**Background**

A rental firm hires out handling cells to car-body and foundry plants. It needs a floor-mounted six-axis industrial robot arm that lifts heavy parts across a wide cell. Units work two shifts, are moved by lorry between hires and are overhauled in the firm's own depot by ordinary fitters.

**Goals**

- Carry 120 kg, with its centre up to 400 mm beyond the tool face and 200 mm off the last axis.
- Reach 3,058 mm from the swivel axis to the wrist centre.
- Swivel through a full turn, so that a cell can stand on any side.
- Turn at 100°/s or more on the three main axes and 150°/s on the wrist.
- Return to a taught point within 0.2 mm.
- Let a fitter change any motor without taking the arm apart.
- Bring air at 4.9 bar and at least 20 signal cores to the elbow. Some hirers also lead hoses to the tool, and these need an anchorage there.

**Constraints**

- 400 arms a year, at a works cost of €30,000 each without the control cabinet.
- At most 1,200 kg, the limit of the depot's hoist.
- The tool face follows ISO 9409-1-125-6-M10.
- The firm's steel floor plates have eight M20 threads at (210, ±210), (250, ±160), (−210, ±210) and (−250, ±210) mm from the swivel axis.
- The cabinet takes 5 kVA and feeds 200 V motors.
- Indoor halls at 0 to 45 °C, with dust and splashes: IP54.
- The maker is a general machine builder. It has machining, sheet metal, welding, gear cutting, heat treatment, moulding, printing and painting, with foundries, forges and drive suppliers within reach. It cannot grind gear flanks.

---

**What the load asks of each axis**

The load's centre lies 225 + 400 = 625 mm ahead of the bend axis and 200 mm aside, a lever of 656 mm. That is 120 × 9.81 × 0.656 = 772 N m on bend, and on roll when the wrist is bent square. The wrist's own parts add about 40 N m. I rate both axes at 883 N m, which holds 120 kg out to 0.75 m before the wrist's own parts are counted, and size the rest of the arm for that.

With links and load at full reach, I estimate 4.7 kN m at the elbow and 10.4 kN m at the shoulder.

**1. Links that give the reach**

The shoulder stands 325 mm forward and 650 mm up. The lower arm is 1,150 mm long, and the wrist centre lies 300 mm above and 1,590 mm ahead of the elbow. With the arm 76° forward, the reach is 325 + 1,150 sin 76° + √(300² + 1,590²) = 3,059 mm.

**2. A gas strut, not a counterweight**

Without help, the shoulder motor would need 10,400 / (209 × 0.85) = 59 N m. The elbow needs a motor of 28 N m, and I want one frame for both.

- A counterweight giving 5.6 kN m on a 1 m tail weighs 570 kg, which breaks the hoist limit.
- A 22 kN gas strut acts on a 255 mm lever at full lean: 22 × 0.255 = 5.6 kN m.

That leaves 4.8 kN m at full lean, for a reducer rated at 4.9. If the gas is lost, the brake still holds 56 × 209 = 11.7 kN m. The strut is fitted empty and charged on the robot.

**3. Wrist motors at the elbow**

Bend and twist motors at the wrist would put 16 kg at 1.62 m. That is 254 N m on the elbow, before the saved shafts are counted, against about 80 N m to spare. Their cables would also have to follow the roll axis through ±360°.

All three 130 mm motors therefore stand at the elbow and drive three concentric shafts. Spur pairs on one 95 mm centre distance gear them down at once. The innermost shaft is a 25 mm bar that turns at 2,080 rpm at most and whirls near 3,400, so it needs no steady bearing.

**4. Gears ahead of the reducers**

Every spur and mitre pair comes before a cycloidal reducer, which divides its play. The swivel pair has 0.2 mm of backlash on a 126 mm radius. Divided by 55, this is 0.09 mm at full reach.

| Axis | Ratio | Motor gives, at 85% | Reducer | Axis rating |
|---|---|---|---|---|
| Swivel | 192.5 | 4,580 N m | 3,136 | 3,136 |
| Shoulder | 209 | 4,970 | 4,900 | 4,900 |
| Elbow | 201 | 4,780 | 4,900 | 4,780 |
| Roll | 133 | 940 | 980 | 883 |
| Bend | 139 | 980 | 1,000 | 883 |
| Twist | 84 | 595 | 520 | 520 |

Each reducer has its own main bearings, which carry the next link. The swivel lifts nothing. Its peak of 7,840 N m brings an estimated 2,900 kg m² to full speed in about 0.8 s. Twist needs 120 × 9.81 × 0.2 = 235 N m.

**5. A full turn, with cables through the middle**

A coaxial swivel motor would block the cable path. I use a hollow reducer and set the motor 162 mm off centre, on a 24:84 pair. A guard tube of 77 mm bore keeps the harness out of the grease.

A fixed stop would take its own width out of the turn. Instead, a dog on the turret swings a lever through ±30° against lugs on the base, a degree past each end. Peak torque puts 7,840 / 0.312 = 25 kN on the dog. It bends at about 180 kN, before the lugs suffer at 240 kN, and can be changed.

**6. Iron links, with an aluminium forearm and fork**

Base, turret, lower arm, elbow housing and wrist body are ductile iron. Forearm and wrist fork are A356. In iron, the forearm's plain tube alone would gain 13 kg and add 100 N m at the elbow, more than is spare. At its slim end near the elbow, the load gives 120 × 9.81 × 1.85 m / 157 cm³ = 14 MPa. The elbow's peak of 11.9 kN m could bring up to 76 MPa there, so the casting's fatigue life has yet to be checked.

**7. Tool face and hose anchorage**

The C45 tool flange carries the ISO screw circle, the 160 mm register and the 80 mm centre recess, so that a tool can centre on either. A 63 mm recess would leave room for a second screw circle on 92 mm, but would be 17 mm too small for tools that centre in it.

Hose holders go on twelve M8 holes, which enter the flange's 168 mm rim from the side, behind the register. A hose ring on the face would take the ISO screw circle from the tool. Holders may stand out to 125 mm from the last axis, and the controller then keeps the bend within 120°, so that they clear the wrist body.

**Making, at 400 a year**

- *Large links:* sand cast, because the volume repays patterns and one casting replaces many welded plates and bosses. Drawn walls have 1.2 to 1.5° of draft, and most machined faces 3 mm of stock.
- *Fast spur gears:* 42CrMo4, tempered first and finish hobbed last on ground bores. No later quench can distort flanks that we cannot grind.
- *Mitre and cross gears:* 16MnCr5, case hardened and polished. Shims set the mitres.
- *Shafts, cartridges, spacers:* turned C45, with bearing seats ground on the shafts.
- *Sheet covers and brackets:* laser-cut steel, bent where needed, powder coated.
- *Wrist cover, eye caps, tool flange, strut pins, couplings, guard tube, swivel dog:* turned.
- *Elbow dog, zero block, stop lever:* milled or sawn from steel bar.
- *Grease pan:* milled aluminium. *Tube liner:* turned acetal. *Gaskets:* cut NBR sheet.
- *Bought:* six motors in two frames, six reducers, strut, bearings, seals, connectors and fittings. Sharing the frames serves the cost aim.

**Cables and air**

The trunk lies in one coil in the base, rises through the guard tube and is gripped on the swivel axis by a split gland. It twists over about 1.3 m. No cable in it is thicker than 4.2 mm. Motor cores are ETFE, which leaves room for heat in a full sleeve at 45 °C. Twenty-four user cores and a 12 mm air hose end at the elbow bracket. No cable or hose runs along the forearm.

**Order of assembly**

1. Fit swivel reducer and centre gear to the base, lower the turret on and screw it from below.
2. Add guard tube, grease pan, floor plate and swivel motor.
3. Fit shoulder reducer and motor, then the lower arm.
4. Slide on the empty strut and close its eyes.
5. Hang the elbow housing with its reducer, then add its motor.
6. Build the shafts into the forearm on the bench, bolt it on and add the wrist motors.
7. Build up wrist body, fork, reducers and tool flange.
8. Lay the harness, close the covers, grease, charge the strut and set the zeros.

**Depot service**

Each motor comes out with its pinion or input gear once the link is supported, because the brake leaves with it. Before the shoulder motor or the strut comes off, the strut must be emptied through its valve, or it can swing the unloaded arm up. Reamed holes take a pin gauge for zeroing. A hole in the turret reaches each swivel case screw in turn, so turret and reducer lift off the standing base.

**Check against the brief**

- *Payload and load centre:* met on bend, where even 40 kg of wrist parts, all at the tool face, would make only 772 + 88 = 860 N m against 883, but missed at the shoulder for long holds. When the arm leans fully back, the strut's lever falls to 143 mm, so the controller keeps the wrist centre within 970 mm behind the swivel axis. At full reach and 20 °C, elbow and shoulder have only about 2% spare with the load at 0.75 m, on estimated weights, so the elbow isn't proven until the links are weighed. At 0 °C the strut's gas pushes 7% less, and the shoulder then needs about 5.1 kN m at full reach, even at the brief's load centre, against its rated 4.9: missed there for long holds. With the arm 50° forward and the forearm level it is worse, even at 20 °C. Links and load ask 4.7 + (10.4 − 4.7) × sin 50° / sin 76° = 9.2 kN m, but the strut's gas has expanded from 0.51 to 0.73 l and gives 22 × 0.51 / 0.73 = 15 kN on a 205 mm lever, or 3.1 kN m, which leaves 6.1. The strut must therefore get a larger gas reservoir and push 24 kN at 20 °C all the way from full lean to 50°. At 0 °C this leaves 5.1 − 2 × 0.93 × 0.255 = 4.6 kN m at full reach and 9.2 − 24 × 0.93 × 0.205 = 4.6 at 50°; with so little to spare, the links must first be weighed, and the strut's maker must pass the pressure at 45 °C. A hose pack cuts the payload to 105 kg; whether that will do is a question for the rental firm.
- *Reach:* met, 3,059 mm.
- *Full turn:* met, ±180°.
- *Speeds:* met. The slowest main axis turns at 115°/s and the slowest wrist axis at 175°/s, with motors below their 4,200 rpm limit.
- *Return within 0.2 mm:* to be tested.
- *Motor change:* met. For the lower wrist motor, the harness is first unclamped from the elbow bracket.
- *Air and cores:* met on cores, 24 against 20. The one hose is polyurethane, which weakens in the warmth of the motor cores beside it; its maker must confirm 4.9 bar at the sleeve's temperature.
- *Hose anchorage:* met, twelve M8 holes in the tool flange's rim, which stay free with an ISO tool on.
- *Mass:* 1,090 kg against 1,200 as modelled, but open until the larger strut and the stops' absorbers are added and an arm is weighed.
- *Tool face:* met on screw circle, dowel hole, 160 mm register and 80 mm centre recess.
- *Floor plates:* met, eight 22 mm holes on the given pattern.
- *5 kVA:* missed in fast lifts. At full reach and 100°/s, the elbow alone takes 4.7 kN m × 1.75 rad/s = 8.2 kW. The cabinet must store energy for such peaks, or the rental firm must allow them.
- *IP54:* to be tested.
- *0 to 45 °C:* missed at 0 °C until the strut is changed; the rest is to be tested.
- *Cost:* not costed. Shared motors, bought reducers, sand castings and unground gear flanks serve it, but quotes must be summed against €30,000 before release.
- *Two shifts, moves by lorry:* not shown. The life of reducers, gears and trunk must be calculated for the firm's duty, and the lashing loads on turret pads and arm lugs for the folded pose.

Weak spots, of which I accept only the last:

- The swivel's stop holds its drive's torque; shoulder and elbow, with peaks of 12.25 and 11.9 kN m, still lack this sum. No stop takes a full-speed overrun, about 6.9 kJ at the swivel. Controller and brakes must prevent that. This one can't stay: the stops must absorb such a run, at the swivel over at least 6.9 kJ / (180 − 25) kN = 45 mm, which twists the trunk 8° further. The absorbers for this, and the energy that shoulder and elbow would bring to theirs, have still to be worked out. The model below has neither such stops nor the strut with the larger reservoir yet, and both hold up its release.
- The small bearings behind the twist drive's cross mitres last only a few thousand hours at continuous rated torque, about a year of two shifts. This stays open: the rental firm must name its duty and overhaul interval, and if the bearings fall short of it, larger ones must go in.
- Polished mitres will run less smoothly than lapped ones.

design.py (build123d, millimetres) builds the pieces and their assembly, and ends with product, the parts list, where each made piece names the folder of its shop programs. Its other words: bodies: what moves as one, the first standing still; joins: how the copies of a body hold; joints: a tree, each at 0 in the pose drawn; flexible: thin and springy; stops: copies that meet at the end of a range; loops: pins that close a linkage; couples: gears, screws, belts and cables; followers: pushed along until they touch; order: each copy with the way it comes from, and how far; show: about six seconds of the product at work; stands: false if it is held, hung or bolted down; mounted: what a wall, door or bench holds; pushed: stays until it is moved on; yearly: how many are made in a year; spec: the ratings, loads, sizes and flows of such a product; drives: what moves each axis; tools: tool points with their payload; harnesses: wires and cables with their ends, holds and runs, cut to length; tolerances: datums, sizes and fits that matter, by piece. Part 1 of 5:

FILE: design.py
"""Six-axis handling robot: 120 kg at 3,058 mm."""

import math
from bisect import bisect
from functools import cache
from itertools import accumulate
from typing import NamedTuple

from build123d import *


class Bolts(NamedTuple):
    """Cap screws M d x length. The heads bear on seat, sunk so deep; the thread begins grip below it."""
    d: float
    length: float
    seat: Plane
    spots: list
    grip: float
    sunk: float = 0


class Holes(NamedTuple):
    """Plain holes from face down; blind ones end in the drill's point."""
    d: float
    depth: float
    face: Plane
    spots: list
    reamed: bool = False
    blind: bool = False


class Seat(NamedTuple):
    """A machined round, from its floor up. A fit is finished to H7 and has a lead-in at its mouth; an island stays standing; a back seat is cut from behind."""
    floor: Plane
    d: float
    height: float
    fit: bool = False
    island: float = 0
    back: bool = False


class Flat(NamedTuple):
    """A milled rectangle, from its floor up."""
    floor: Plane
    length: float
    width: float
    height: float


class Sheet(NamedTuple):
    """A plate on home; each flange is (corner, next corner, angle, straight length), bent on this inside radius."""
    home: Plane
    thick: float
    corners: list
    flanges: list = []
    radius: float = 4


class Spline(NamedTuple):
    """An involute spline from z to z, whose tips pass through a bearing of this journal. The hob runs out in a neck on the side way."""
    journal: float
    low: float
    high: float
    way: int = 1


class Clip(NamedTuple):
    """A DIN 471 circlip for this seat, and its groove, which begins at z and runs the given way; lug is the ring's greatest radial width."""
    seat: float
    groove: float
    thick: float
    lug: float
    z: float
    way: int


class Spindle(NamedTuple):
    """How a shaft runs, from its gear to its spline: an open bearing from start, a lip seal that ends the grease bath, and a sealed bearing up to end, with a spacer and a circlip."""
    bearing: tuple
    seal: tuple
    tail: tuple
    start: float
    end: float

    @property
    def way(self):
        return 1 if self.end > self.start else -1


class Spur(NamedTuple):
    """A spur gear: teeth from z to z on a turned blank (r, z); a ground bore, and a key or a spline."""
    module: float
    teeth: int
    span: tuple
    blank: list
    bore: float = 0
    key: float = 0
    spline: Spline = None


class Mitre(NamedTuple):
    """A mitre gear on its splined shaft (r, z), apex at the origin."""
    teeth: int
    face: float
    shaft: list
    spline: Spline
    clips: tuple = ()


class Shaft(NamedTuple):
    """A long drive shaft of drawn stock, splined at both ends. Lengths count from the elbow's axis."""
    bar: float
    bore: float
    rear: Spline
    front: Spline


class Reducer(NamedTuple):
    """A cycloidal unit of a catalogue's size and torque, with the ratio, flanges and holes that the robot's maker orders.
    Its output face lies on home. Outlines are (r, z); kg of case, carrier and input."""
    name: str
    home: Plane
    ratio: float
    case: list
    carrier: list
    sleeve: list
    seal: tuple
    kg: tuple


class Motor(NamedTuple):
    """A servo motor with its flange face at z = 0 and its shaft along +z. Pairs are (diameter, length); the end screw and the retainer clamp a pinion to the shaft's shoulder."""
    name: str
    square: float
    length: float
    flange: float
    circle: float
    screw: float
    pilot: float
    shaft: tuple
    key: float
    end_screw: tuple
    retainer: tuple
    rotor: tuple
    encoder: tuple
    kg: tuple


def on_x(x, y=0, z=0, way=1):
    return Plane((x, y, z), x_dir=(0, 1, 0), z_dir=(way, 0, 0))


def on_y(y, x=0, z=0, way=1):
    return Plane((x, y, z), x_dir=(1, 0, 0), z_dir=(0, way, 0))


def on_z(z, x=0, y=0, way=1):
    return Plane((x, y, z), x_dir=(1, 0, 0), z_dir=(0, 0, way))


def spun(plane, angle):
    return Plane(plane.location * Rot(0, 0, angle))


def polar(r, angle, about=(0, 0)):
    return about[0] + r * math.cos(math.radians(angle)), about[1] + r * math.sin(math.radians(angle))


def ring(d, count, first=0):
    return [polar(d / 2, first + 360 * k / count) for k in range(count)]


def groups(d, middles, offsets):
    return [polar(d / 2, middle + offset) for middle in middles for offset in offsets]


def grid(xs, ys):
    return [(x, y) for x in xs for y in ys]


def clamp_bolts(home):
    return Bolts(4, 6, home.offset(CLAMP_T), grid((0,), (-CLAMP_PITCH / 2, CLAMP_PITCH / 2)), CLAMP_T)


def spline_teeth(journal):
    return math.ceil(journal / SPLINE_MODULE) - 3


def spline_r(journal, modules):
    """The radius so many modules above a spline's pitch circle."""
    return round(SPLINE_MODULE * (spline_teeth(journal) / 2 + modules), 2)


def spline_end(spline):
    """The outline of a shaft from the far side of the neck to its end, with the lead-in; the neck is grooved afterwards."""
    tip, (end, start) = spline_r(spline.journal, TIP), (spline.low, spline.high)[::spline.way]
    return [(tip, start + spline.way * RUN_OUT), (tip, end + spline.way * SPLINE_LEAD), (tip - SPLINE_LEAD, end)]


def tail_clip(spindle):
    return Clip(spindle.tail[0], *CIRCLIPS[spindle.tail[0]], spindle.end + spindle.way * SPACER_T, spindle.way)


def tail_spline(spindle):
    clip = tail_clip(spindle)
    start = clip.z + clip.way * (math.ceil(clip.thick) + CLIP_LAND[clip.seat] + RUN_OUT)
    return Spline(clip.seat, *sorted((start, start + clip.way * SPLINE_L)), -clip.way)


def butted(spindle):
    """The rear spline of the long shaft that stands on this one's end."""
    spline = tail_spline(spindle)
    return Spline(spline.journal, spline.high, spline.high + SPLINE_L)


def short_of(spindle, gap):
    """The front spline of the long shaft that ends so far behind this mitre's."""
    spline = tail_spline(spindle)
    end = FOREARM + spline.low - gap
    return Spline(spline.journal, end - SPLINE_L, end, -1)


def seal_span(spindle):
    """The z of a seal's open side and of its back."""
    face = spindle.start + spindle.way * (spindle.bearing[2] + SEAL_GAP)
    return face, face + spindle.way * spindle.seal[2]


def journals(spindle):
    """The outline of a shaft from its open bearing to the end of its spline."""
    r, way, end = spindle.tail[0] / 2, spindle.way, spline_end(tail_spline(spindle))
    near, far = spindle.start + way * (spindle.bearing[2] + 1), spindle.end - way * (spindle.tail[2] + 1)
    return [(r + FIT, spindle.start), (r + FIT, near), (r - RELIEF, near), (r - RELIEF, far), (r + FIT, far), (r + FIT, end[0][1] - way * LEAD), *end]


def seats(spindle, land, play, mouth):
    """The outline of a spindle's housing: the sealed bearing's seat, a land of this radius, the seal's seat, and the open bearing's seat out to its mouth."""
    way, back, seal = spindle.way, seal_span(spindle)[1], spindle.seal[1] / 2
    tail, far, head, near = spindle.tail[1] / 2 + play, spindle.end - way * spindle.tail[2], spindle.bearing[1] / 2 + play, spindle.start + way * spindle.bearing[2]
    return [(tail + SEAT_LEAD, spindle.end), (tail, spindle.end - way * SEAT_LEAD), (tail, far), (land, far), (land, back), (seal, back), (seal, near + way * 3 * SEAT_LEAD), (seal + SEAT_LEAD, near),
            (head, near), (head, mouth + way * SEAT_LEAD), (head + SEAT_LEAD, mouth)]


def flanged(wheel, home, shoulder, spindle, inner, land):
    """The outline of a hollow shaft with a flange for its wheel, in which the inner spindle runs."""
    face, rim = home.origin.X + wheel.span[1], wheel.bore / 2 - FIT
    return [(rim - LEAD, face), (rim, face + LEAD), (rim, face + WHEEL_FLANGE_T), (shoulder, face + WHEEL_FLANGE_T), (shoulder, spindle.start), *journals(spindle), *seats(inner, land, 2 * FIT, face)]


def pinion_bolt(motor):
    grip = motor.retainer[1] + HUB_PROUD
    return Bolts(*motor.end_screw, on_z(motor.shaft[1] + grip), CENTRE, grip)


def motor_bolts(motor, home, length):
    return Bolts(motor.screw, length, Plane(home.location * Pos(0, 0, -motor.flange) * Rot(180, 0, 0)), ring(motor.circle, 4, 45), motor.flange)


# ---------------------------------------------------------------- axes and pose
SHOULDER_X, SHOULDER_Z, ARM, ELBOW_RISE, FOREARM, HAND = 325, 650, 1150, 300, 1590, 225
SHOULDER_POSE, ELBOW_POSE, BEND_POSE = -34.5, -2, 54  # forward and down are positive
LOWER = Pos(SHOULDER_X, 0, SHOULDER_Z) * Rot(0, SHOULDER_POSE, 0)  # z along the lower arm
ELBOW = LOWER * Pos(0, 0, ARM) * Rot(0, ELBOW_POSE, 0)  # x along the forearm
FORE = ELBOW * Pos(0, 0, ELBOW_RISE)
WRIST = FORE * Pos(FOREARM, 0, 0)
FORK = WRIST * Rot(0, BEND_POSE, 0)

# ---------------------------------------------------------------- standards
PITCH = {3: 0.5, 4: 0.7, 5: 0.8, 6: 1, 8: 1.25, 10: 1.5, 12: 1.75, 16: 2}
TAP_DRILL = {3: 2.5, 4: 3.3, 5: 4.2, 6: 5, 8: 6.8, 10: 8.5, 12: 10.2, 16: 14}
CLEARANCE = {3: 3.4, 4: 4.5, 5: 5.5, 6: 6.6, 8: 9, 10: 11, 12: 13.5, 16: 17.5}  # ISO 273 medium
HEAD = {3: 5.5, 4: 7, 5: 8.5, 6: 10, 8: 13, 10: 16, 12: 18, 16: 24}  # ISO 4762
SOCKET = {3: 2.5, 4: 3, 5: 4, 6: 5, 8: 6, 10: 8, 12: 10, 16: 14}
COUNTERBORE = {4: 8, 5: 10, 6: 11, 8: 15, 10: 20, 12: 20, 16: 26}
KEYWAY = {6: 2.8, 10: 3.3}  # DIN 6885: depth in the hub by key width
SPLINE_MODULE, SPLINE_L, SPLINE_PLAY, SPLINE_LEAD, RUN_OUT = 0.8, 14, 0.03, 1, 9  # 20 degree splines as JIS D 2001, but hobbed to a gear's depth
TIP, HUB_BORE, ROOT = 1, -0.5, -1.25  # modules above a spline's pitch circle
DRAFT, STOCK, LEAD, CUTTER_R = 1.2, 3, 0.8, 10.5
PILOT = 0.02  # off the radius of a spigot (g6) that centres in an H7 seat
FIT = 0.006  # on the radius: the grip of a bearing ring that turns against its load (k5), and the play of one that floats (H6)
PIN_GRIP, PIN_PLAY = 0.01, 0.01  # on the radius of a locating pin: its shank (p6) and its head (f7)
RELIEF = 0.04  # off the radius of a journal between its two bearings
CENTRE = [(0, 0)]
B6003, B6803, B6808, B6908 = (17, 35, 10), (17, 26, 5), (40, 52, 7), (40, 62, 12)
B6813, B6816, B6822, B2209 = (65, 85, 10), (80, 100, 10), (110, 140, 16), (45, 85, 23)
CIRCLIPS = {17: (16.2, 1, 3.8), 40: (37.5, 1.75, 6), 65: (62, 2.5, 7.8)}  # DIN 471: groove, thickness and lug by shaft
CLIP_LAND = {17: 2, 40: 4, 65: 5}  # beyond the groove
SPACER_D, SPACER_T = {17: 20, 40: 44, 65: 71}, 2  # no wider than the inner ring: it keeps the circlip's lugs off the outer ring and the seal
SEAT_LEAD, SEAL_GAP, SEAL_GRIP = 0.5, 2, 0.04  # the grip is on the radius of a seal's rubber case
HUB_PROUD = 1  # of the shaft's end, so that the retainer clamps it
SEAL_SUNK, BALL_GROOVE = 0.3, 1  # the groove is drawn where it holds a ring endwise

# ---------------------------------------------------------------- motors, with shaft seals: rated at 1,500 and 1,700 rpm, 4,200 rpm at most
BIG = Motor("AC servo motor 200 V 4.5 kW, 28 N m, with 24 V brake 56 N m and absolute encoder", 180, 195, 18, 200, 12, 114.3, (35, 79), 10, (12, 30), (42, 8), (100, 95), (92, 40), (14.5, 6.3, 3.4, 0.5, 0.3))
SMALL = Motor("AC servo motor 200 V 1.5 kW, 8.3 N m, with 24 V brake 12 N m and absolute encoder", 130, 180, 12, 145, 8, 110, (22, 55), 6, (8, 20), (28, 6), (68, 90), (70, 32), (4.6, 1.9, 1.3, 0.2))
INPUT_GEAR_GRIP = 19
INPUT_GEAR_BOLT = Bolts(BIG.end_screw[0], 40, on_z(BIG.shaft[1] + INPUT_GEAR_GRIP), CENTRE, INPUT_GEAR_GRIP, 82)  # draws a coaxial reducer's input gear against the shaft's shoulder
SOCKET_BOX, SOCKET_BOX_HOME = (76, 53), on_y(BIG.square / 2, 0, -155)  # square, height; it can be set in four ways
BIG_SOCKETS = [on_x(-59, y, 30, -1) for y in (-12, 25)]  # power, encoder; on the box
SMALL_SOCKETS = [on_z(-SMALL.length - 18, x, 41, -1) for x in (-38, 38)]

# ---------------------------------------------------------------- base
SOLE_Z, FOOT_Z, DECK_Z, BOX_Z, BASE_HALF, BASE_REAR, BASE_FRONT = 12, 42, 190, 248, 250, -447, 260
DRUM = [(0, SOLE_Z - 1), (246, SOLE_Z - 1), (247, SOLE_Z), (246.4, 34, 5), (237, 42, 14), (234, DECK_Z + STOCK), (0, DECK_Z + STOCK)]
DRUM_ROOM = [(0, -25), (203, -25), (205, SOLE_Z), (204, 32), (222, 50, 15), (221, 142, 15), (177, 152, 6), (174, 225), (0, 225)]
FRONT_FOOT = [(62, 236, 5), (95, BASE_HALF, 30), (290, BASE_HALF, 32), (290, 135, 25), (250, 100, 8), (62, 100, 5)]
REAR_FOOT = [(-320, 100, 15), (-320, BASE_HALF, 18), (-203, BASE_HALF, 7), (-190, 238, 8), (-177, BASE_HALF, 7), (-98, BASE_HALF, 14), (-80, 100, 8)]
REAR_BOX = [(BASE_REAR - 9, -247, 12), (-286, -247, 16), (-286, -183, 14), (-251, -183, 14), (-251, 183, 14), (-286, 183, 14), (-286, 247, 16), (BASE_REAR - 9, 247, 12)]
BASE_NECK = [(-280, -180, 10), (-130, -180, 10), (-130, 170, 10), (-280, 170, 10)]
FRONT_BOX = [(150, -134, 14), (BASE_FRONT + 7, -134, 14), (BASE_FRONT + 7, 134, 14), (150, 134, 14)]
BASE_ROOMS = [(-433, -304, -230, 230, 26, 233), (-330, -130, -161, 151, 26, 146), (-330, -238, -161, 151, 26, 172), (-330, -267, -161, 151, 26, 233), (-470, -420, 64, 224, 44, 214), (-470, -420, -224, 20, 44, 214), (150, 280, -100, 100, 62, 150)]
BASE_RIBS = (45, 90, 270, 315)  # at the rear the walls of the cable tunnel stiffen the drum
ANCHORS = [(x, side * y) for x, y in ((210, 210), (250, 160), (-210, 210), (-250, 210)) for side in (1, -1)]
ANCHOR_HOLES = Holes(22, FOOT_Z, on_z(0, way=-1), ANCHORS)
ANCHOR_FACES = Holes(38, 3, on_z(FOOT_Z + 1), ANCHORS)
BASE_DOWELS = Holes(20, FOOT_Z, on_z(0, way=-1), [(230, 185), (-230, -185)], reamed=True)
JACK_HOLES = Holes(18, FOOT_Z, on_z(0, way=-1), grid((-168, 168), (218,)))
GASKET_T = 1
FRONT_COVER = Sheet(on_x(BASE_FRONT + GASKET_T), 3, [(-122, 46, 6), (122, 46, 6), (122, 178, 6), (-122, 178, 6)])
FRONT_COVER_BOLTS = Bolts(6, 12, FRONT_COVER.home.offset(FRONT_COVER.thick), grid((-112, 0, 112), (54, 168)), FRONT_COVER.thick + GASKET_T)
FRONT_GASKET = Sheet(on_x(BASE_FRONT), GASKET_T, FRONT_COVER.corners)
PANEL_T = 4
PANEL_X = BASE_REAR - GASKET_T - PANEL_T
REAR_GASKET = Sheet(on_x(BASE_REAR - GASKET_T), GASKET_T, [(-243, 22, 5), (243, 22, 5), (243, 238, 5), (-243, 238, 5)])
PANEL = Sheet(on_x(PANEL_X), PANEL_T, [(44, 22, 5), (243, 22, 5), (243, 238, 5), (44, 238, 5)])
PANEL_BOLTS = Bolts(6, 12, on_x(PANEL_X, way=-1), grid((53, 233), (-32, -130, -227)), PANEL_T + GASKET_T)
BATTERY_COVER = Sheet(on_x(PANEL_X), PANEL_T, [(-243, 22, 5), (41, 22, 5), (41, 238, 5), (-243, 238, 5)])
BATTERY_COVER_BOLTS = Bolts(6, 12, on_x(PANEL_X, way=-1), grid((-233, -145, -57, 31), (-32, -227)) + grid((-233, 31), (-97, -162)), PANEL_T + GASKET_T)
FLOOR_Z, FLOOR_PLATE_D, FLOOR_PLATE_T = 14, 456, 6  # closes the drum and carries the harness's coil
FLOOR_PLATE_BOLTS = Bolts(6, 12, on_z(FLOOR_Z - FLOOR_PLATE_T, way=-1), ring(436, 6), FLOOR_PLATE_T)
LABEL_PLATE = Sheet(on_z(BOX_Z, -366, -182), 2, [(-62, -48, 4), (62, -48, 4), (62, 48, 4), (-62, 48, 4)])
LABEL_BOLTS = Bolts(4, 8, LABEL_PLATE.home.offset(LABEL_PLATE.thick), grid((-54, 54), (-40, 40)), LABEL_PLATE.thick)
ZERO_ANGLE = 214
ZERO_BLOCK_HOME, ZERO_BLOCK = spun(on_z(DECK_Z, *polar(255, ZERO_ANGLE)), ZERO_ANGLE - 180), (40, 56, 72)
ZERO_BLOCK_BOLTS = Bolts(8, 50, ZERO_BLOCK_HOME.offset(36), grid((0,), (-17, 17)), 36, 36)
ZERO_SLOT = (10, 12)  # takes the gauge pin that is dropped through the turret's plate
ZERO_PIN_HOLE = Holes(ZERO_SLOT[0], 26, on_z(349, *polar(270, ZERO_ANGLE), -1), CENTRE, reamed=True)
BLOCK_DOWEL, BLOCK_DOWELS = (6, 16), grid((-12, 12), (0,))

# ---------------------------------------------------------------- swivel stop: the turret's dog swings a lever aside; a degree past the range its two buffers lie between the dog and a lug of the base
LEVER_HOME, LEVER_SWING = on_z(262, -418), 30
LEVER_TAIL, LEVER_L, LEVER_W, LEVER_H, LEVER_BUFFER_X = 18, 150, 36, 34, 98
LEVER_FACES = [on_y(side * LEVER_W / 2, LEVER_BUFFER_X, LEVER_H / 2, side) for side in (1, -1)]
PIVOT_D, PIVOT_L, PIVOT_HEAD, PIVOT_BOSS_R = 12, 35, (18, 9), 22  # ISO 7379
PIVOT_THREAD = Bolts(10, 16, LEVER_HOME, CENTRE, 0)
# Each lug and its bed bear 240 kN. In a crash the dog bends first, at 180 kN, and is changed.
STOP_LUG, STOP_LUG_TOP = [(72, 27.5, 4), (124, 27.5, 4), (124, 80, 12), (72, 80, 12)], 296
STOP_BED = [(-440, -140), (-318, -140, 14), (-318, 140, 14), (-440, 140)]  # the roof is solid down to the rear windows
DOG_HOME, DOG_SEAT_D = on_z(326, 312, way=-1), 96
DOG = [(0, 0), (47, 0), (DOG_SEAT_D / 2 - PILOT, 1), (DOG_SEAT_D / 2 - PILOT, 24), (47, 25), (22, 25), (20, 27), (20, 58), (18, 60), (0, 60)]
DOG_SEAT = Seat(DOG_HOME, DOG_SEAT_D, 9)
DOG_BOLTS = Bolts(12, 30, DOG_HOME.offset(12), ring(68, 4, 45), 12, 13)
DOG_PAD = [(250, 318), (368, 318, 6), (380, 345), (250, 345)]

# ---------------------------------------------------------------- axis 1
TURRET_SEAT = 318
SWIVEL = Reducer("hollow cycloidal reducer 320C with main bearings, ratio 55, 3136 N m", on_z(TURRET_SEAT), 55,
                 [(166.1, -140), (179, -140), (180 - PILOT, -139), (180 - PILOT, -128), (230, -128), (230, -84), (226, -80), (221, -80), (221, -52), (214, -45), (194, -45), (194, -16), (184, -16), (184, -30),
                  (172.1, -30), (172.1, -120), (166.1, -120)],
                 [(66.1, -136), (166, -136), (166, -119.9), (172 - PILOT, -119.9), (172 - PILOT, -1), (171, 0), (74.1, 0), (74.1, -40), (66.1, -40)],
                 [(47, -100), (66, -100), (66, -39.9), (74, -39.9), (74, 4), (52, 4), (52, -1), (47, -1)], (344, 368, 14, -30), (38, 37, 4.5))
SWIVEL_CASE_BOLTS = Bolts(16, 70, on_z(DECK_Z + 44), ring(420, 16, 11.25), 44, 42)
SWIVEL_SCALLOPS = Holes(46, 39, SWIVEL_CASE_BOLTS.seat.offset(39), ring(438, 16, 11.25))
# Grease goes in on the turret, down past the centre gear and the cranks, and leaves the floor of the bath by a drain in the case
SWIVEL_CRANK_ROOMS, SWIVEL_DRAIN = Holes(40, 136, SWIVEL.home, ring(212, 3, 30)), on_y(229, 0, DECK_Z + 12)
SWIVEL_SUMP = Holes(10, 28, on_z(DECK_Z + 16, 0, 169), CENTRE)
SWIVEL_CARRIER_BOLTS = Bolts(16, 120, on_z(TURRET_SEAT - 96, way=-1), groups(304, (-16,), range(-140, 141, 20)), 96, 40)
CENTRE_GEAR = Spur(3, 84, (9, 33), [(47, -4), (51.2, -4), (51.98, -3.2), (51.98, 0), (74, 0), (74, 9), (129, 9), (129, 33), (59, 33), (59, 37), (55 + FIT, 37), (55 + FIT, 52.2), (54.2, 53), (47, 53)])
SWIVEL_PINION = Spur(3, 24, (104, 130), [(17.5, 12), (28, 12), (28, 104), (39, 104), (39, 130), (22, 130), (22, 80), (17.5, 80)], 35, 10)
SWIVEL_MOTOR_ANGLE = 196
SWIVEL_MOTOR = on_z(460, *polar(CENTRE_GEAR.module * (CENTRE_GEAR.teeth + SWIVEL_PINION.teeth) / 2, SWIVEL_MOTOR_ANGLE), -1)
SWIVEL_MOTOR_BOLTS = motor_bolts(BIG, SWIVEL_MOTOR, 40)
CENTRE_GEAR_HOME = spun(on_z(TURRET_SEAT + 4), SWIVEL_MOTOR_ANGLE)
CENTRE_GEAR_BOLTS = Bolts(8, 35, CENTRE_GEAR_HOME.offset(23), ring(135, 6), 23, 10)
CENTRE_BEARING = CENTRE_GEAR_HOME.offset(37)
TURRET_DECK = 390
TUBE_BORE, TUBE_D, TUBE_L, TUBE_FLANGE_D, TUBE_FLANGE_T = 77, 85, 227, 120, 4  # keeps the harness off the gears and out of their grease
COLLAR_D, COLLAR_TOP = 83, 130  # stands on above the turret: the trunk twists over the whole length, and is gripped on the axis at the top
GUARD_TUBE = [(TUBE_BORE / 2 + LEAD, -TUBE_L), (TUBE_D / 2 - 1, -TUBE_L), (TUBE_D / 2, 3 - TUBE_L), (TUBE_D / 2, 0), (TUBE_FLANGE_D / 2, 0), (TUBE_FLANGE_D / 2, TUBE_FLANGE_T),
              (COLLAR_D / 2, TUBE_FLANGE_T), (COLLAR_D / 2, COLLAR_TOP), (TUBE_BORE / 2 + LEAD, COLLAR_TOP), (TUBE_BORE / 2, COLLAR_TOP - LEAD), (TUBE_BORE / 2, LEAD - TUBE_L)]
BARB, BARB_Z = 0.6, 20  # the liner snaps into a groove of the tube
LINER_GROOVE = (TUBE_BORE + 2 * BARB + 0.2, BARB_Z - 0.1 - TUBE_L, BARB_Z + 4 - TUBE_L)  # diameter, from, to
TUBE_LINER = [(40, -8), (42, -8), (42, 0), (TUBE_BORE / 2, 0), (TUBE_BORE / 2, BARB_Z), (TUBE_BORE / 2 + BARB, BARB_Z), (TUBE_BORE / 2 + BARB, BARB_Z + 1), (37.5, 26), (36.5, 26),
              (35, 16), (35, 2), (36.5, -4)]  # the harness bends and glides on it
PAN_HOME, PAN_D, PAN_T = on_z(168), 359.8, 10  # the floor of the swivel's grease bath, under the reducer's case; its seal runs on the guard tube
PAN_BOLTS = Bolts(6, 20, Plane(PAN_HOME.location * Rot(180, 0, 0)), ring(345, 12, 15), PAN_T)
TUBE_SEAL = (TUBE_D, 100, 9)
TUBE_BOLTS = Bolts(5, 12, on_z(TURRET_DECK + TUBE_FLANGE_T), ring(105, 4, 45), TUBE_FLANGE_T)

# ---------------------------------------------------------------- turret: outlines are (x, z), drawn along y from the parting
TURRET_PARTING, PLATE_R, PLATE_TOP, PAD_Y = 135, 263, 368, 243
NOSE, NOSE_R, NOSE_FACE = (400, 392), 68, -82
PLATE_SIDE = [(-266, 308, 5), (266, 308, 5), (266, 378, 5), (-266, 378, 5)]
PLATE_EAR = [(100, 150), (150, PAD_Y + STOCK), (280, PAD_Y + STOCK), (280, 0), (100, 0)]
CHEEK = [(-128, 340), (440, 340, 20), (476, 420, 30), (476, 650), (330, 806), (150, 786, 200), (-30, 720, 200), (-128, 640, 70)]
CHEEK_POCKETS = [[(-98, 585, 14), (120, 610, 14), (142, 752, 14), (-20, 692, 120), (-98, 628, 40)], [(-98, 480, 14), (165, 480, 14), (122, 582, 14), (-98, 556, 14)]]
CHEEK_RIBS, CHEEK_WINDOW = (-60, 60, 180), (20, 655, 64)  # the shoulder motor's cables pass the window (x, z, diameter)
GEAR_DECK = [(-150, 340), (160, 340), (160, TURRET_DECK + 6, 12), (-150, TURRET_DECK + 6)]
PEDESTAL = [(-256, 340), (-58, 340), (-58, 469, 6), (-256, 469, 6)]
NECK = [(205, 328), (400, 328), (400, 440), (300, 432, 40), (205, 385, 20)]
NOSE_GUSSET = [(113, (446, 468, 405, 492, 5)), (58, (450, 462, 407, 424, 5))]  # y and outline, at the cheek and at its toe
NECK_POCKET = [(272, 356, 12), (440, 356, 32), (440, 432, 32), (272, 404, 12)]
NECK_HOLLOW = [(277, 360, 12), (340, 360, 12), (340, 411, 12), (277, 400, 12)]  # goes on beside the lower pin
HUB = [(0, 57), (159, 57, 4), (163, TURRET_PARTING), (162, 168, 10), (0, 168)]
HUB_ROOM = [(0, 30), (51, 30), (54, 113), (133, 113, 4), (136, TURRET_PARTING), (135, 195), (0, 195)]
GEAR_ROOM = [(0, 290), (134, 290), (134, 359, 3), (66, 359), (66, 371), (0, 371)]
PLATE_POCKET, PLATE_RING_D, PLATE_ROOF = (-244, 246, -208, 208, 20), 356, 349
TURRET_ROOMS = [(-228, -88, -119, 130, 370, 424), (192, 256, -54, 134, 290, 366)]
HORN = [(271, 795, 5), (323, 795, 5), (323, 872, 5), (271, 872, 5)]
HORN_FACES = [on_x(319, 86, 838), on_x(275, 86, 830, -1)]
BUFFER, SHOULDER_BUFFER = (32, 10), (50, 20)  # diameter, height
CASE_ACCESS = Holes(25, 26, on_z(PLATE_ROOF, way=-1), SWIVEL_CASE_BOLTS.spots[1:2])  # turned over each case screw in service, so that turret and reducer lift off the standing base
TURRET_PORTS = [on_z(TURRET_DECK, 60, -100), on_z(TURRET_DECK, -25, -115)]  # grease inlet, and a vent that is opened for draining
PAD_HOMES = [on_y(side * PAD_Y, x, 342, side) for side in (-1, 1) for x in (-204, 204)]
PAD = Sheet(Plane.XY, 6, [(-50, -25, 8), (50, -25, 8), (50, 25, 8), (-50, 25, 8)])
PAD_BOLTS = [Bolts(10, 25, home.offset(PAD.thick), grid((-31, 31), (0,)), PAD.thick) for home in PAD_HOMES]

# ---------------------------------------------------------------- axis 2, about the shoulder
SHOULDER = Reducer("cycloidal reducer 500N with main bearings, ratio 209, 4900 N m", on_y(65), 209,
                   [(122.1, -135.2), (0, -135.2), (0, -139), (126, -139), (132, -115), (132, -90), (139, -90), (140 - PILOT, -89), (140 - PILOT, -75), (165, -75), (165, -40), (148, -40), (148, -10),
                    (140, -10), (140, -24), (128.1, -24), (128.1, -85), (122.1, -85)],
                   [(30.1, -135), (122, -135), (122, -84.9), (128 - PILOT, -84.9), (128 - PILOT, -75), (100, -75), (100, -45), (128 - PILOT, -45), (128 - PILOT, -1), (127, 0), (30.1, 0), (30.1, -40), (36.1, -40), (36.1, -90), (30.1, -90)],
                   [(0, -134), (30, -134), (30, 33), (18.3, 33), (17.5, 32.2), (17.5, -38), (0, -38)], (256, 280, 14, -24), (17, 37, 3.2))
# Grease goes in at the arm's foot, through windows in the back of the reducer, past its cranks, discs and pins, and out beside the motor
CRANK_ROOMS = Holes(70, 90, Plane((0, 0, -135), x_dir=(1, 0, 0), z_dir=(0, 0, -1)), ring(138, 3, 26))
CASE_WINDOWS = Holes(56, 4, CRANK_ROOMS.face.offset(4), ring(138, 6, 26))
OUTLET_X, OUTLET_Z = polar(117, 34)
SHOULDER_INLET, SHOULDER_OUTLET = on_y(-108, -70, -50, -1), on_y(110, SHOULDER_X + OUTLET_X, SHOULDER_Z + OUTLET_Z)
FOOT_ANGLES = [11.25 * k for k in (*range(2, 15), *range(18, 24), *range(25, 31))] + [5, 175]
SHOULDER_CASE_BOLTS = Bolts(12, 80, on_y(-70, way=-1), [polar(153, angle) for angle in FOOT_ANGLES], 60, 36)
SHOULDER_CARRIER_BOLTS = Bolts(16, 50, on_y(91, SHOULDER_X, SHOULDER_Z), groups(220, (0, 90, 180, 270), (-22.5, 0, 22.5)), 26, 19)
SHOULDER_MOTOR = on_y(110, SHOULDER_X, SHOULDER_Z, -1)
SHOULDER_MOTOR_BOLTS = motor_bolts(BIG, SHOULDER_MOTOR, 40)

# ---------------------------------------------------------------- lower arm: rows are (z, half width, near y, far y, fullness)
ARM_PARTING, ARM_WALL, HEAD_R = -72, 14, 160
TROUGH_Y, TROUGH_R = -200, 100  # the hollow that the balancer lies in
ARM_ROWS = [(30, 168, -90, 50, 6), (110, 160, -93, 52, 6), (190, 148, -103, 54, 5.5), (320, 139, -115, 56, 5), (480, 134, -124, 56, 5), (620, 133, -132, 48, 5),
            (710, 133, -144, 12, 5), (800, 134, -151, -24, 5), (890, 136, -152, -33, 5), (980, 141, -152, -35, 5), (1070, 154, -152, -36, 5), (ARM + HEAD_R, HEAD_R, -152, -36, 5)]
ARM_FOOT = [(0, -113), (70, -112, 300), (126, -106, 14), (136, -96, 6), (180, -92, 14), (183, ARM_PARTING), (180, 56), (0, 56)]
FOOT_ROOM = [(0, -95), (100, -90, 60), (134, -80, 12), (137, -7), (161, -7), (163, 55), (162.9, 59), (148, 60), (147, 90), (0, 90)]
ARM_DOME = [(0, -168), (70, -167, 300), (122, -163, 16), (139, -138), (141, ARM_PARTING), (139, -27, 4), (0, -27)]
# The stop lugs: the shoulder's angle at which each lies flat on its buffer, and its outline (x, z) about the axis there. They run on to the parting
CLAWS, CLAW_Y = {-63: [(14, 168, 6), (14, 206, 6), (42, 202, 12), (104, 151, 5)], 79: [(-70, 155, 6), (-70, 200, 6), (-100, 184, 12), (-158, 94, 5)]}, 104
ARM_LUGS = [(-150, 1010), (-146, 590)]  # cast tie-down lugs on the rear edge: x of the tip, z
ARM_HOLES = Bolts(6, 5, on_y(-102, way=-1), grid((30,), (335, 455)), 0)  # spare fixing points in the trough
ELBOW_OUTLET, OUTLET_BOSS_D = on_y(-166, 0, ARM, -1), 30
OUTLET_WAY = Holes(10, 100, on_y(-35, 0, ARM), CENTRE, blind=True)  # from the elbow reducer's face, through a boss across the hollow head
POCKET_ANGLES, POCKET_R, POCKET_W, POCKET_ARC, POCKET_Y = (30, 150, 270), 92, 42, 64, -134
EYE_Z, EYE_FACE = 715, -130
EYE_BOSS = [(0, -105), (19, -105, 4), (21, EYE_FACE - STOCK), (62, EYE_FACE - STOCK, 4), (72, -92), (0, -92)]
CORE_HOLES, CORE_HOLE_D = [on_y(56, 0, 330), on_y(-33, 0, 890)], 70
FOLD_STOP = on_x(146, ARM_PARTING, 915)  # its buffer meets the elbow housing's lug just past the range
# The lug that the elbow's dog meets: its outline (x, z) about the elbow, and the y of its milled face's foot and of its top, which passes over the case screws
HEAD_LUG, HEAD_LUG_Y = [(126, -4, 3), (159, -4, 3), (159, 66, 145), (112, 113, 3), (89, 90, 3), (126, 53, 110)], (-23, -4)

# ---------------------------------------------------------------- balancer: a gas strut that pushes the arm upright
STRUT_Y = -170
LOWER_PIN, UPPER_PIN = on_y(STRUT_Y, *NOSE, -1), on_y(STRUT_Y, 0, EYE_Z, -1)
LOWER_SHANK, UPPER_SHANK, PIN_PRESS, EYE_SEAL = (70, 100), (50, 60), 0.08, (55, 68, 8)  # diameter and pressed length
PIN_FLOOR, EYE_BACK = NOSE_FACE + LOWER_SHANK[1], EYE_FACE + UPPER_SHANK[1] + 14
DRAW_BOLT = Bolts(16, 40, on_y(PIN_FLOOR + 15, *NOSE), CENTRE, 15, 5)  # holds the lower pin on the floor of its bore
LOWER_EYE, UPPER_EYE = (67, -82, 46), (62, -36, 30)  # radius, from, to
# Its eyes go from 1,000 to 700 apart; the pins stand 984 apart at most, and 741 when the arm meets its front buffer.
# It is fitted and taken off empty, when the rod slides by hand, and is charged with nitrogen on the robot.
STRUT_STROKE, PISTON_X = 300, 470
STRUT_BARREL = [(0, 50), (43, 50), (43, 74), (54, 78), (54, 96), (51, 100), (46, 250, 400), (29, 520), (29, 535), (22.05, 535), (22.05, 500), (26.05, 500),
                (26.05, PISTON_X - STRUT_STROKE), (20, PISTON_X - STRUT_STROKE), (20, 160), (40, 160), (40, 84), (0, 84)]
CHARGING_VALVE = on_y(52, 87)
STRUT_ROD = [(0, 48), (27, 48), (27, 92), (22, 92), (22, 500), (26, 500), (26, 530), (0, 530)]
STRUT_NUT = (39, 92, 34)
EYE_PORT = on_y(1 - LOWER_EYE[0], 0, -30, -1)  # greases the lower eye's bearing
CAP_HOMES = [LOWER_PIN.offset(LOWER_EYE[2]), UPPER_PIN.offset(UPPER_EYE[2])]
CAP_BOLTS = [Bolts(4, 12, home.offset(5), ring(97, 6), 5, 5) for home in CAP_HOMES]
RETAINER = (54, 6)  # clamps the inner ring, which slides on to its pin (g6)
RETAINER_BOLTS = [Bolts(10, 25, pin.offset(B2209[2] / 2 + RETAINER[1]), CENTRE, RETAINER[1] + HUB_PROUD) for pin in (LOWER_PIN, UPPER_PIN)]

# ---------------------------------------------------------------- axis 3 and elbow housing, about the elbow
ELBOW_DRIVE = Reducer("cycloidal reducer 500N with main bearings, ratio 201, 4900 N m", on_y(-35, way=-1), 201,
                      [(114.1, -118), (139, -118), (140 - PILOT, -117), (140 - PILOT, -75), (162.5, -75), (162.5, -45), (141, -45), (141, -10), (135, -10), (135, -25), (120.1, -25), (120.1, -100), (114.1, -100)],
                      [(30.1, -120), (114, -120), (114, -99.9), (120 - PILOT, -99.9), (120 - PILOT, -1), (119, 0), (0, 0), (0, -30), (36.1, -30), (36.1, -62), (30.1, -62)],
                      [(17.5, -67), (17.5, -137.2), (18.3, -138), (30, -138), (30, -33), (0, -33), (0, -67)], (240, 270, 15, -25), (18, 35, 2))
ELBOW_CARRIER_BOLTS = Bolts(16, 120, on_y(POCKET_Y, 0, ARM, -1), groups(2 * POCKET_R, POCKET_ANGLES, [POCKET_ARC * k / 4 for k in range(-2, 3)]), 99)
# The dog lies on the case's flange under four of its screws, and meets the lug on the arm's head 2 degrees above the range
ELBOW_DOG_RADII, ELBOW_DOG_ARC, ELBOW_DOG_T, ELBOW_DOG_ANGLE = (142, 166), 56, 30, -120
ELBOW_CASE_SPOTS = ring(304, 24, ELBOW_DOG_ANGLE - 22.5)
ELBOW_CASE_BOLTS = Bolts(12, 50, on_y(10, way=-1), ELBOW_CASE_SPOTS[4:], 30)
ELBOW_DOG_BOLTS = Bolts(12, 80, ELBOW_CASE_BOLTS.seat.offset(ELBOW_DOG_T), ELBOW_CASE_SPOTS[:4], ELBOW_CASE_BOLTS.grip + ELBOW_DOG_T)
ELBOW_DOG_HOME = spun(ELBOW_CASE_BOLTS.seat, ELBOW_DOG_ANGLE - 90)
ELBOW_MOTOR = on_y(115, way=-1)
ELBOW_MOTOR_BOLTS = motor_bolts(BIG, ELBOW_MOTOR, 35)
# Grease goes in beside the motor, through the cranks' rooms into a recess in the carrier's face, and out through the arm's head
ELBOW_INLET = on_y(ELBOW_MOTOR.origin.Y, 108)
ELBOW_WAYS = [Holes(50, 120, Plane.XY, ring(138, 3, 90)), Holes(110, 4, Plane.XY, CENTRE)]
ELBOW_DRUM = [(0, 30), (165, 30), (163, 118, 3), (0, 118)]  # the reducer's case shows between it and the arm's head
DRUM_HOLLOW = [(0, -50), (165.5, -50), (166.5, 0), (165.7, 37), (137, 37), (135, 84, 4), (0, 84)]
WEB_END = (0, 90, -170, -100, 5)  # where the web stops short under the case
ELBOW_WEB = [(20, -156), (120, -152, 170), (262, -52, 190), (303, 90, 250), (301, 260), (168, 260), (160, 150, 40), (95, 120)]
WEB_PANEL = [(165, -92, 10), (240, -30, 150), (276, 85, 200), (276, 150, 12), (175, 150, 20), (148, 120, 10), (196, 20, 180)]
WEB_ROOM = [(90, -130), (132, -122, 40), (243, -44, 150), (282, 90, 100), (280, 150, 15), (180, 145, 15), (120, 80)]
WEB_RIB = [(222, 215, 8), (250, 215, 8), (284, 130, 40), (284, 96, 5), (270, 96, 5), (256, 142, 30)]  # runs from the gearbox's lower boss into the web
GEARBOX_PADS = [((227, 245, 172, 212, 6), 130), ((236, 262, 276, 306, 6), 135), ((236, 262, 324, 354, 6), 135)]  # outline and height: the rib under the lower boss, and two pads
FOLD_ANGLE, FOLD_LUG = 86.5, (50, 40, 92)  # the elbow's angle at which the lug under the gearbox faces the arm's buffer; its height, width and reach from the parting
WEB_PLUG = (214, 84)
PLATE_X, PLATE_HALF, ELBOW_FRONT = 155, 139, 305
GEARBOX_ROWS = [(170, 131, -131, 131, 5), (215, 131, -131, 131, 4.4), (260, 130, -130, 130, 3.4), (296, 124, -124, 124, 2.2)]
GEARBOX_ROOM = [(177, 119, -119, 119, 5), (215, 119, -119, 119, 4.4), (260, 118, -118, 118, 3.4), (272, 108, -108, 108, 3)]
FRONT_RING = [(0, 285), (132, 285), (132, ELBOW_FRONT + 2 * STOCK), (0, ELBOW_FRONT + 2 * STOCK)]
TOP_LUGS, LUG_TOP = (248, 288), 453
LUG_HOLES = Bolts(8, 12, on_z(LUG_TOP), grid(TOP_LUGS, (-60, 60)), 0)

# ---------------------------------------------------------------- wrist drive behind the forearm, about the forearm's axis
GEAR_CENTRES = 95
ROLL_ANGLE, BEND_ANGLE, TWIST_ANGLE = 225, 135, 45
ROLL_MOTOR, BEND_MOTOR, TWIST_MOTOR = (on_x(PLATE_X, *polar(GEAR_CENTRES, angle)) for angle in (ROLL_ANGLE, BEND_ANGLE, TWIST_ANGLE))
WRIST_MOTOR_BOLTS = [motor_bolts(SMALL, home, 25) for home in (ROLL_MOTOR, BEND_MOTOR, TWIST_MOTOR)]
# Each motor is geared down at once, so that the long shafts and the wrist's gears turn at 1,370, 1,780 and 2,080 rpm at most. All meshes run in baths of fluid grease.
# The fast spur gears, here and at the swivel, are of tempered steel and are finish hobbed last, on their ground bores, where a gear works would harden them and grind the flanks
TWIST_PINION = Spur(2, 34, (26, 42), [(11, 9), (19, 9), (19, 26), (36, 26), (36, 42), (19, 42), (19, 56), (11, 56)], 22, 6)
BEND_PINION = Spur(2, 29, (44, 60), [(11, 9), (19, 9), (19, 44), (31, 44), (31, 60), (15, 60), (15, 56), (11, 56)], 22, 6)
ROLL_PINION = Spur(2, 24, (66, 82), [(11, 9), (19, 9), (19, 66), (26, 66), (26, 82), (15, 82), (15, 56), (11, 56)], 22, 6)
# Three short shafts carry the wheels. Each runs in two bearings and a seal inside the next, and the outer one in a cartridge that closes the forearm.
SPIGOT_X, INPUT_PILOT, INPUT_FLANGE = 295, (100, 31), (130, 10)  # diameter, length
ROLL_SPINDLE = Spindle(B6813, (65, 80, 8), B6813, 287, 393)
BEND_SPINDLE = Spindle(B6908, (40, 55, 7), B6808, 242, tail_spline(ROLL_SPINDLE).high)
TWIST_SPINDLE = Spindle(B6003, (20, 30, 7), B6803, 228, tail_spline(BEND_SPINDLE).high)
INPUT_FACE = SPIGOT_X - INPUT_FLANGE[1]
INPUT_CARTRIDGE = [(INPUT_FLANGE[0] / 2, INPUT_FACE), (INPUT_FLANGE[0] / 2, SPIGOT_X), (INPUT_PILOT[0] / 2 - PILOT, SPIGOT_X), (INPUT_PILOT[0] / 2 - PILOT, 321), (48, 324), (48, ROLL_SPINDLE.end),
                   *seats(ROLL_SPINDLE, 39, FIT, INPUT_FACE)]
INPUT_BOLTS = Bolts(6, 25, on_x(INPUT_FACE, way=-1), ring(116, 6), INPUT_FLANGE[1])
# The roll and bend wheels centre on their shafts' flanges and are screwed to them. The twist wheel is splined, pressed on over a diameter's length and held by an end screw.
TWIST_WHEEL_HOME, BEND_WHEEL_HOME, ROLL_WHEEL_HOME, WHEEL_FLANGE_T = on_x(182), on_x(200), on_x(222), 15
TWIST_WHEEL = Spur(2, 61, (0, 14), [(12, 0), (63, 0), (63, 14), (14, 14), (14, 43), (11, 43), (11, 46), (9, 46), (8.5 - FIT, 45.5), (8.5 - FIT, 27),
                                    (spline_r(17, HUB_BORE), 27), (spline_r(17, HUB_BORE), 7), (12, 7)], 17, spline=Spline(17, 7, 27))
BEND_WHEEL = Spur(2, 66, (0, 14), [(16, 0), (68, 0), (68, 14), (35, 14), (35, 19), (30.5, 19), (30, 18.5), (30, 14), (16, 14)], 60)
ROLL_WHEEL = Spur(2, 71, (0, 14), [(31.5, 0), (73, 0), (73, 14), (51, 14), (51, 19), (46.5, 19), (46, 18.5), (46, 14), (31.5, 14)], 92)
BEND_WHEEL_BOLTS, ROLL_WHEEL_BOLTS = (Bolts(6, 16, on_x(home.origin.X + 6.5, way=-1), ring(circle, 6), 7.5, 6.5) for home, circle in ((BEND_WHEEL_HOME, 47), (ROLL_WHEEL_HOME, 78)))
TWIST_WHEEL_STUB = Spline(17, 189.5, 202)
TWIST_WHEEL_BOLT = Bolts(5, 12, on_x(TWIST_WHEEL_STUB.low - 2, way=-1), CENTRE, 2)
ROLL_SHAFT = flanged(ROLL_WHEEL, ROLL_WHEEL_HOME, 35.5, ROLL_SPINDLE, BEND_SPINDLE, 24.5)
BEND_SHAFT = flanged(BEND_WHEEL, BEND_WHEEL_HOME, 23.5, BEND_SPINDLE, TWIST_SPINDLE, 12)
TWIST_SHAFT = [(0, TWIST_WHEEL_STUB.low), *spline_end(TWIST_WHEEL_STUB)[::-1], (8.5 + FIT, 211.5), (8.5 + FIT, 238), (9.6, 238), (10 - RELIEF, 239.5), (10 - RELIEF, 250), (11, 252),
               (11, TWIST_SPINDLE.end - B6803[2] - 1), *journals(TWIST_SPINDLE)[4:], (0, tail_spline(TWIST_SPINDLE).high)]
ROLL_COUPLING, BEND_COUPLING, TWIST_COUPLING = (65, 76), (40, 50), (17, 27)  # spline, outside; at the wrist the bend spline enters 3 mm before the twist spline
COUPLING_L = 2 * (RUN_OUT + SPLINE_L)
COUPLING_SCREW, COUPLING_HOLES = (4, 6), (RUN_OUT - 2, COUPLING_L - RUN_OUT + 2)  # in the splines' necks: both at the rear, and only the first at the wrist, where the spline slides
ELBOW_PORTS = [on_y(-134, 236, 212, -1), on_y(-134, 236, 388, -1)]  # grease goes in below, and out above

# ---------------------------------------------------------------- forearm and axis 4
FOREARM_SPIGOT, FOREARM_FLANGE, COLLAR_X, ROLL_FACE = 150, 20, 1240, 1325
FOREARM_SKIN = [(0, 290), (78, 290), (78, 296), (130, 302), (130, 327), (97, 333, 6), (85, 346, 20), (84, 478, 6), (73, 494, 14), (71.5, 1095, 150), (88, 1158, 90),
                (143, 1207, 12), (143, COLLAR_X + 2 * STOCK), (0, COLLAR_X + 2 * STOCK)]
FOREARM_ROOM = [(0, 230), (47, 230), (47, 322), (72, 350, 20), (72, 470, 30), (61, 495, 30), (60, 1100, 150), (76, 1165, 90), (107, 1200, 20), (107, 1320), (0, 1320)]
SADDLES, SADDLE_HALF, SADDLE_TOP = (545, 642), 69, 79
SADDLE_HOLES = [Bolts(8, 12, on_z(way * SADDLE_TOP, way=way), grid(SADDLES, (-54, 54)), 0) for way in (1, -1)]
FOREARM_BOLTS = Bolts(12, 35, on_x(ELBOW_FRONT + FOREARM_FLANGE), ring(230, 16, 11.25), FOREARM_FLANGE)
FOREARM_PORTS = [on_z(way * 139, 1219, way=way) for way in (-1, 1)]
FOREARM_DOWEL = on_x(ELBOW_FRONT, 0, -115)
SEAL_PLATE_X, SEAL_PLATE_D, BOND_GAP, INPUT_SEAL, BORE_SEAL = 1203, 218, 0.08, (80, 100, 10), (60, 72, 8)  # keep the roll reducer's grease out of the forearm

ROLL = Reducer("hollow cycloidal reducer 100C with main bearings, ratio 45, 980 N m", on_x(ROLL_FACE), 45,
               [(92.1, -95), (109, -95), (110 - PILOT, -94), (110 - PILOT, -85), (142, -85), (143, -84), (143, -47), (141, -45), (121, -45), (121, -8), (119, -6), (108, -6), (108, -18), (98.1, -18), (98.1, -80), (92.1, -80)],
               [(36.1, -97), (92, -97), (92, -79.9), (98 - PILOT, -79.9), (98 - PILOT, -1), (97, 0), (36.8, 0), (36, -2), (36, -14), (36.1, -14), (36.1, -40), (44.1, -40), (44.1, -70), (36.1, -70)],
               [(spline_r(65, HUB_BORE), -85), (spline_r(65, HUB_BORE), -112), (34, -116), (34, -125), (39.2, -125), (40, -123.5), (40, -100), (36, -100), (36, -69.9), (44, -69.9), (44, -40.1),
                (36, -40.1), (36, -20), (30, -20), (30, -3), (29.2, -1), (26, -1), (26, -85)],
               (196, 216, 12, -18), (12, 10, 1.2))
ROLL_INPUT_SPLINE = Spline(65, -116, -85)
ROLL_CASE_BOLTS = Bolts(10, 60, ROLL.home.offset(-45), ring(262, 12, 15), 40)
ROLL_CARRIER_BOLTS = Bolts(10, 70, ROLL.home.offset(53), groups(176, (0, 90, 180, 270), (-22.5, 0, 22.5)), 53, 5)

# ---------------------------------------------------------------- wrist body, about the wrist centre
WRIST_BASE, WRIST_HEAD_R, HEAD_NEAR, HEAD_FAR = ROLL_FACE - FOREARM, 66, -58, 56
WRIST_FOOT = [(0, -275), (119, -275), (118, -256, 20), (103, -209), (0, -209)]
FOOT_FACET = [(-265, -119), (-205, -98), (-205, -125), (-265, -125)]  # (x, y): a flat on the near side of the cone
NECK_HALF_Y, NECK_HALF_Z = 52, 42
NECK_PANEL = (-188, -118, -27, 27, 8)
NECK_PORT = on_z(-47, -188, way=-1)  # grease goes in here, and out at the wrist cover's vent screw
# The bend mitre runs in the cartridge and the twist mitre in the bend mitre; their two seals close the wrist's bath at the back. A cone and a sleeve push the circlip down the cartridge's bore.
BEND_MITRE_SPINDLE = BEND_SPINDLE._replace(start=-42, end=-109)
TWIST_MITRE_SPINDLE = Spindle(B6003, (17, 30, 7), B6803, -29, tail_spline(BEND_MITRE_SPINDLE).low)
CARTRIDGE = [(34, -42), (34, -213), (36 - PILOT, -216), (36 - PILOT, -235), (53, -235), (53, -243), (27.5, -243), (27.5, -110), *seats(BEND_MITRE_SPINDLE, 24.5, FIT, -42)[1:]]
CARTRIDGE_BOLTS = Bolts(6, 20, on_x(-243, way=-1), ring(90, 4, 45), 8)
# The long shafts hang between splined couplings, each in one piece; the twist shaft, the most slender, whirls at 3,400 rpm
FRONT_ROLL_SHAFT = Shaft(66, 54, butted(ROLL_SPINDLE), Spline(65, 1216, 1236, -1))
FRONT_BEND_SHAFT = Shaft(42, 30, butted(BEND_SPINDLE), short_of(BEND_MITRE_SPINDLE, 2))
FRONT_TWIST_SHAFT = Shaft(25, 0, butted(TWIST_SPINDLE), short_of(TWIST_MITRE_SPINDLE, 5))

MITRE_MODULE, MITRE_PLAY, BACKLASH = 3, 0.06, 0.1  # off each tooth's thickness
SHIM_T, CROSS_SHIM, TWIST_SHIM, BEND_SHIM = 0.5, (17, 24), (20, 28), (25, 35)  # DIN 988; picked from 0.1 to 1 thick to set each mesh
CROSS_STUB, BEND_INPUT_STUB, TWIST_INPUT_STUB = Spline(17, -104.5, -95), Spline(25, -83.5, -71), Spline(20, -70.5, -58)
BEND_MITRE = Mitre(21, 10, [(23.5, -37), (23.5, -42), *journals(BEND_MITRE_SPINDLE), *seats(TWIST_MITRE_SPINDLE, 12, 2 * FIT, -29)], tail_spline(BEND_MITRE_SPINDLE), (tail_clip(BEND_MITRE_SPINDLE),))
TWIST_MITRE = Mitre(15, 8, [(10.5, -28.5), (10.5, -29), *journals(TWIST_MITRE_SPINDLE), (0, tail_spline(TWIST_MITRE_SPINDLE).low), (0, -20)], tail_spline(TWIST_MITRE_SPINDLE), (tail_clip(TWIST_MITRE_SPINDLE),))
CROSS_MITRE = Mitre(15, 8, [(12, -27), (12, -34.5), (8.5 + FIT, -34.5), (8.5 + FIT, -46), (8.5 - RELIEF, -46), (8.5 - RELIEF, -75), (8.5 + FIT, -75), (8.5 + FIT, -85.5), *spline_end(CROSS_STUB),
                            (0, -104.5), (0, -20)], CROSS_STUB)
BEND_INPUT_MITRE = Mitre(21, 10, [(17.5, -37), (17.5, -53.5), (12.5 - FIT, -53.5), (12.5 - FIT, -61.5), *spline_end(BEND_INPUT_STUB), (0, -83.5), (0, -29)], BEND_INPUT_STUB)
TWIST_INPUT_MITRE = Mitre(15, 8, [(14, -27), (14, -40.5), (10 - FIT, -40.5), (10 - FIT, -48.5), *spline_end(TWIST_INPUT_STUB), (0, -70.5), (0, -20)], TWIST_INPUT_STUB)
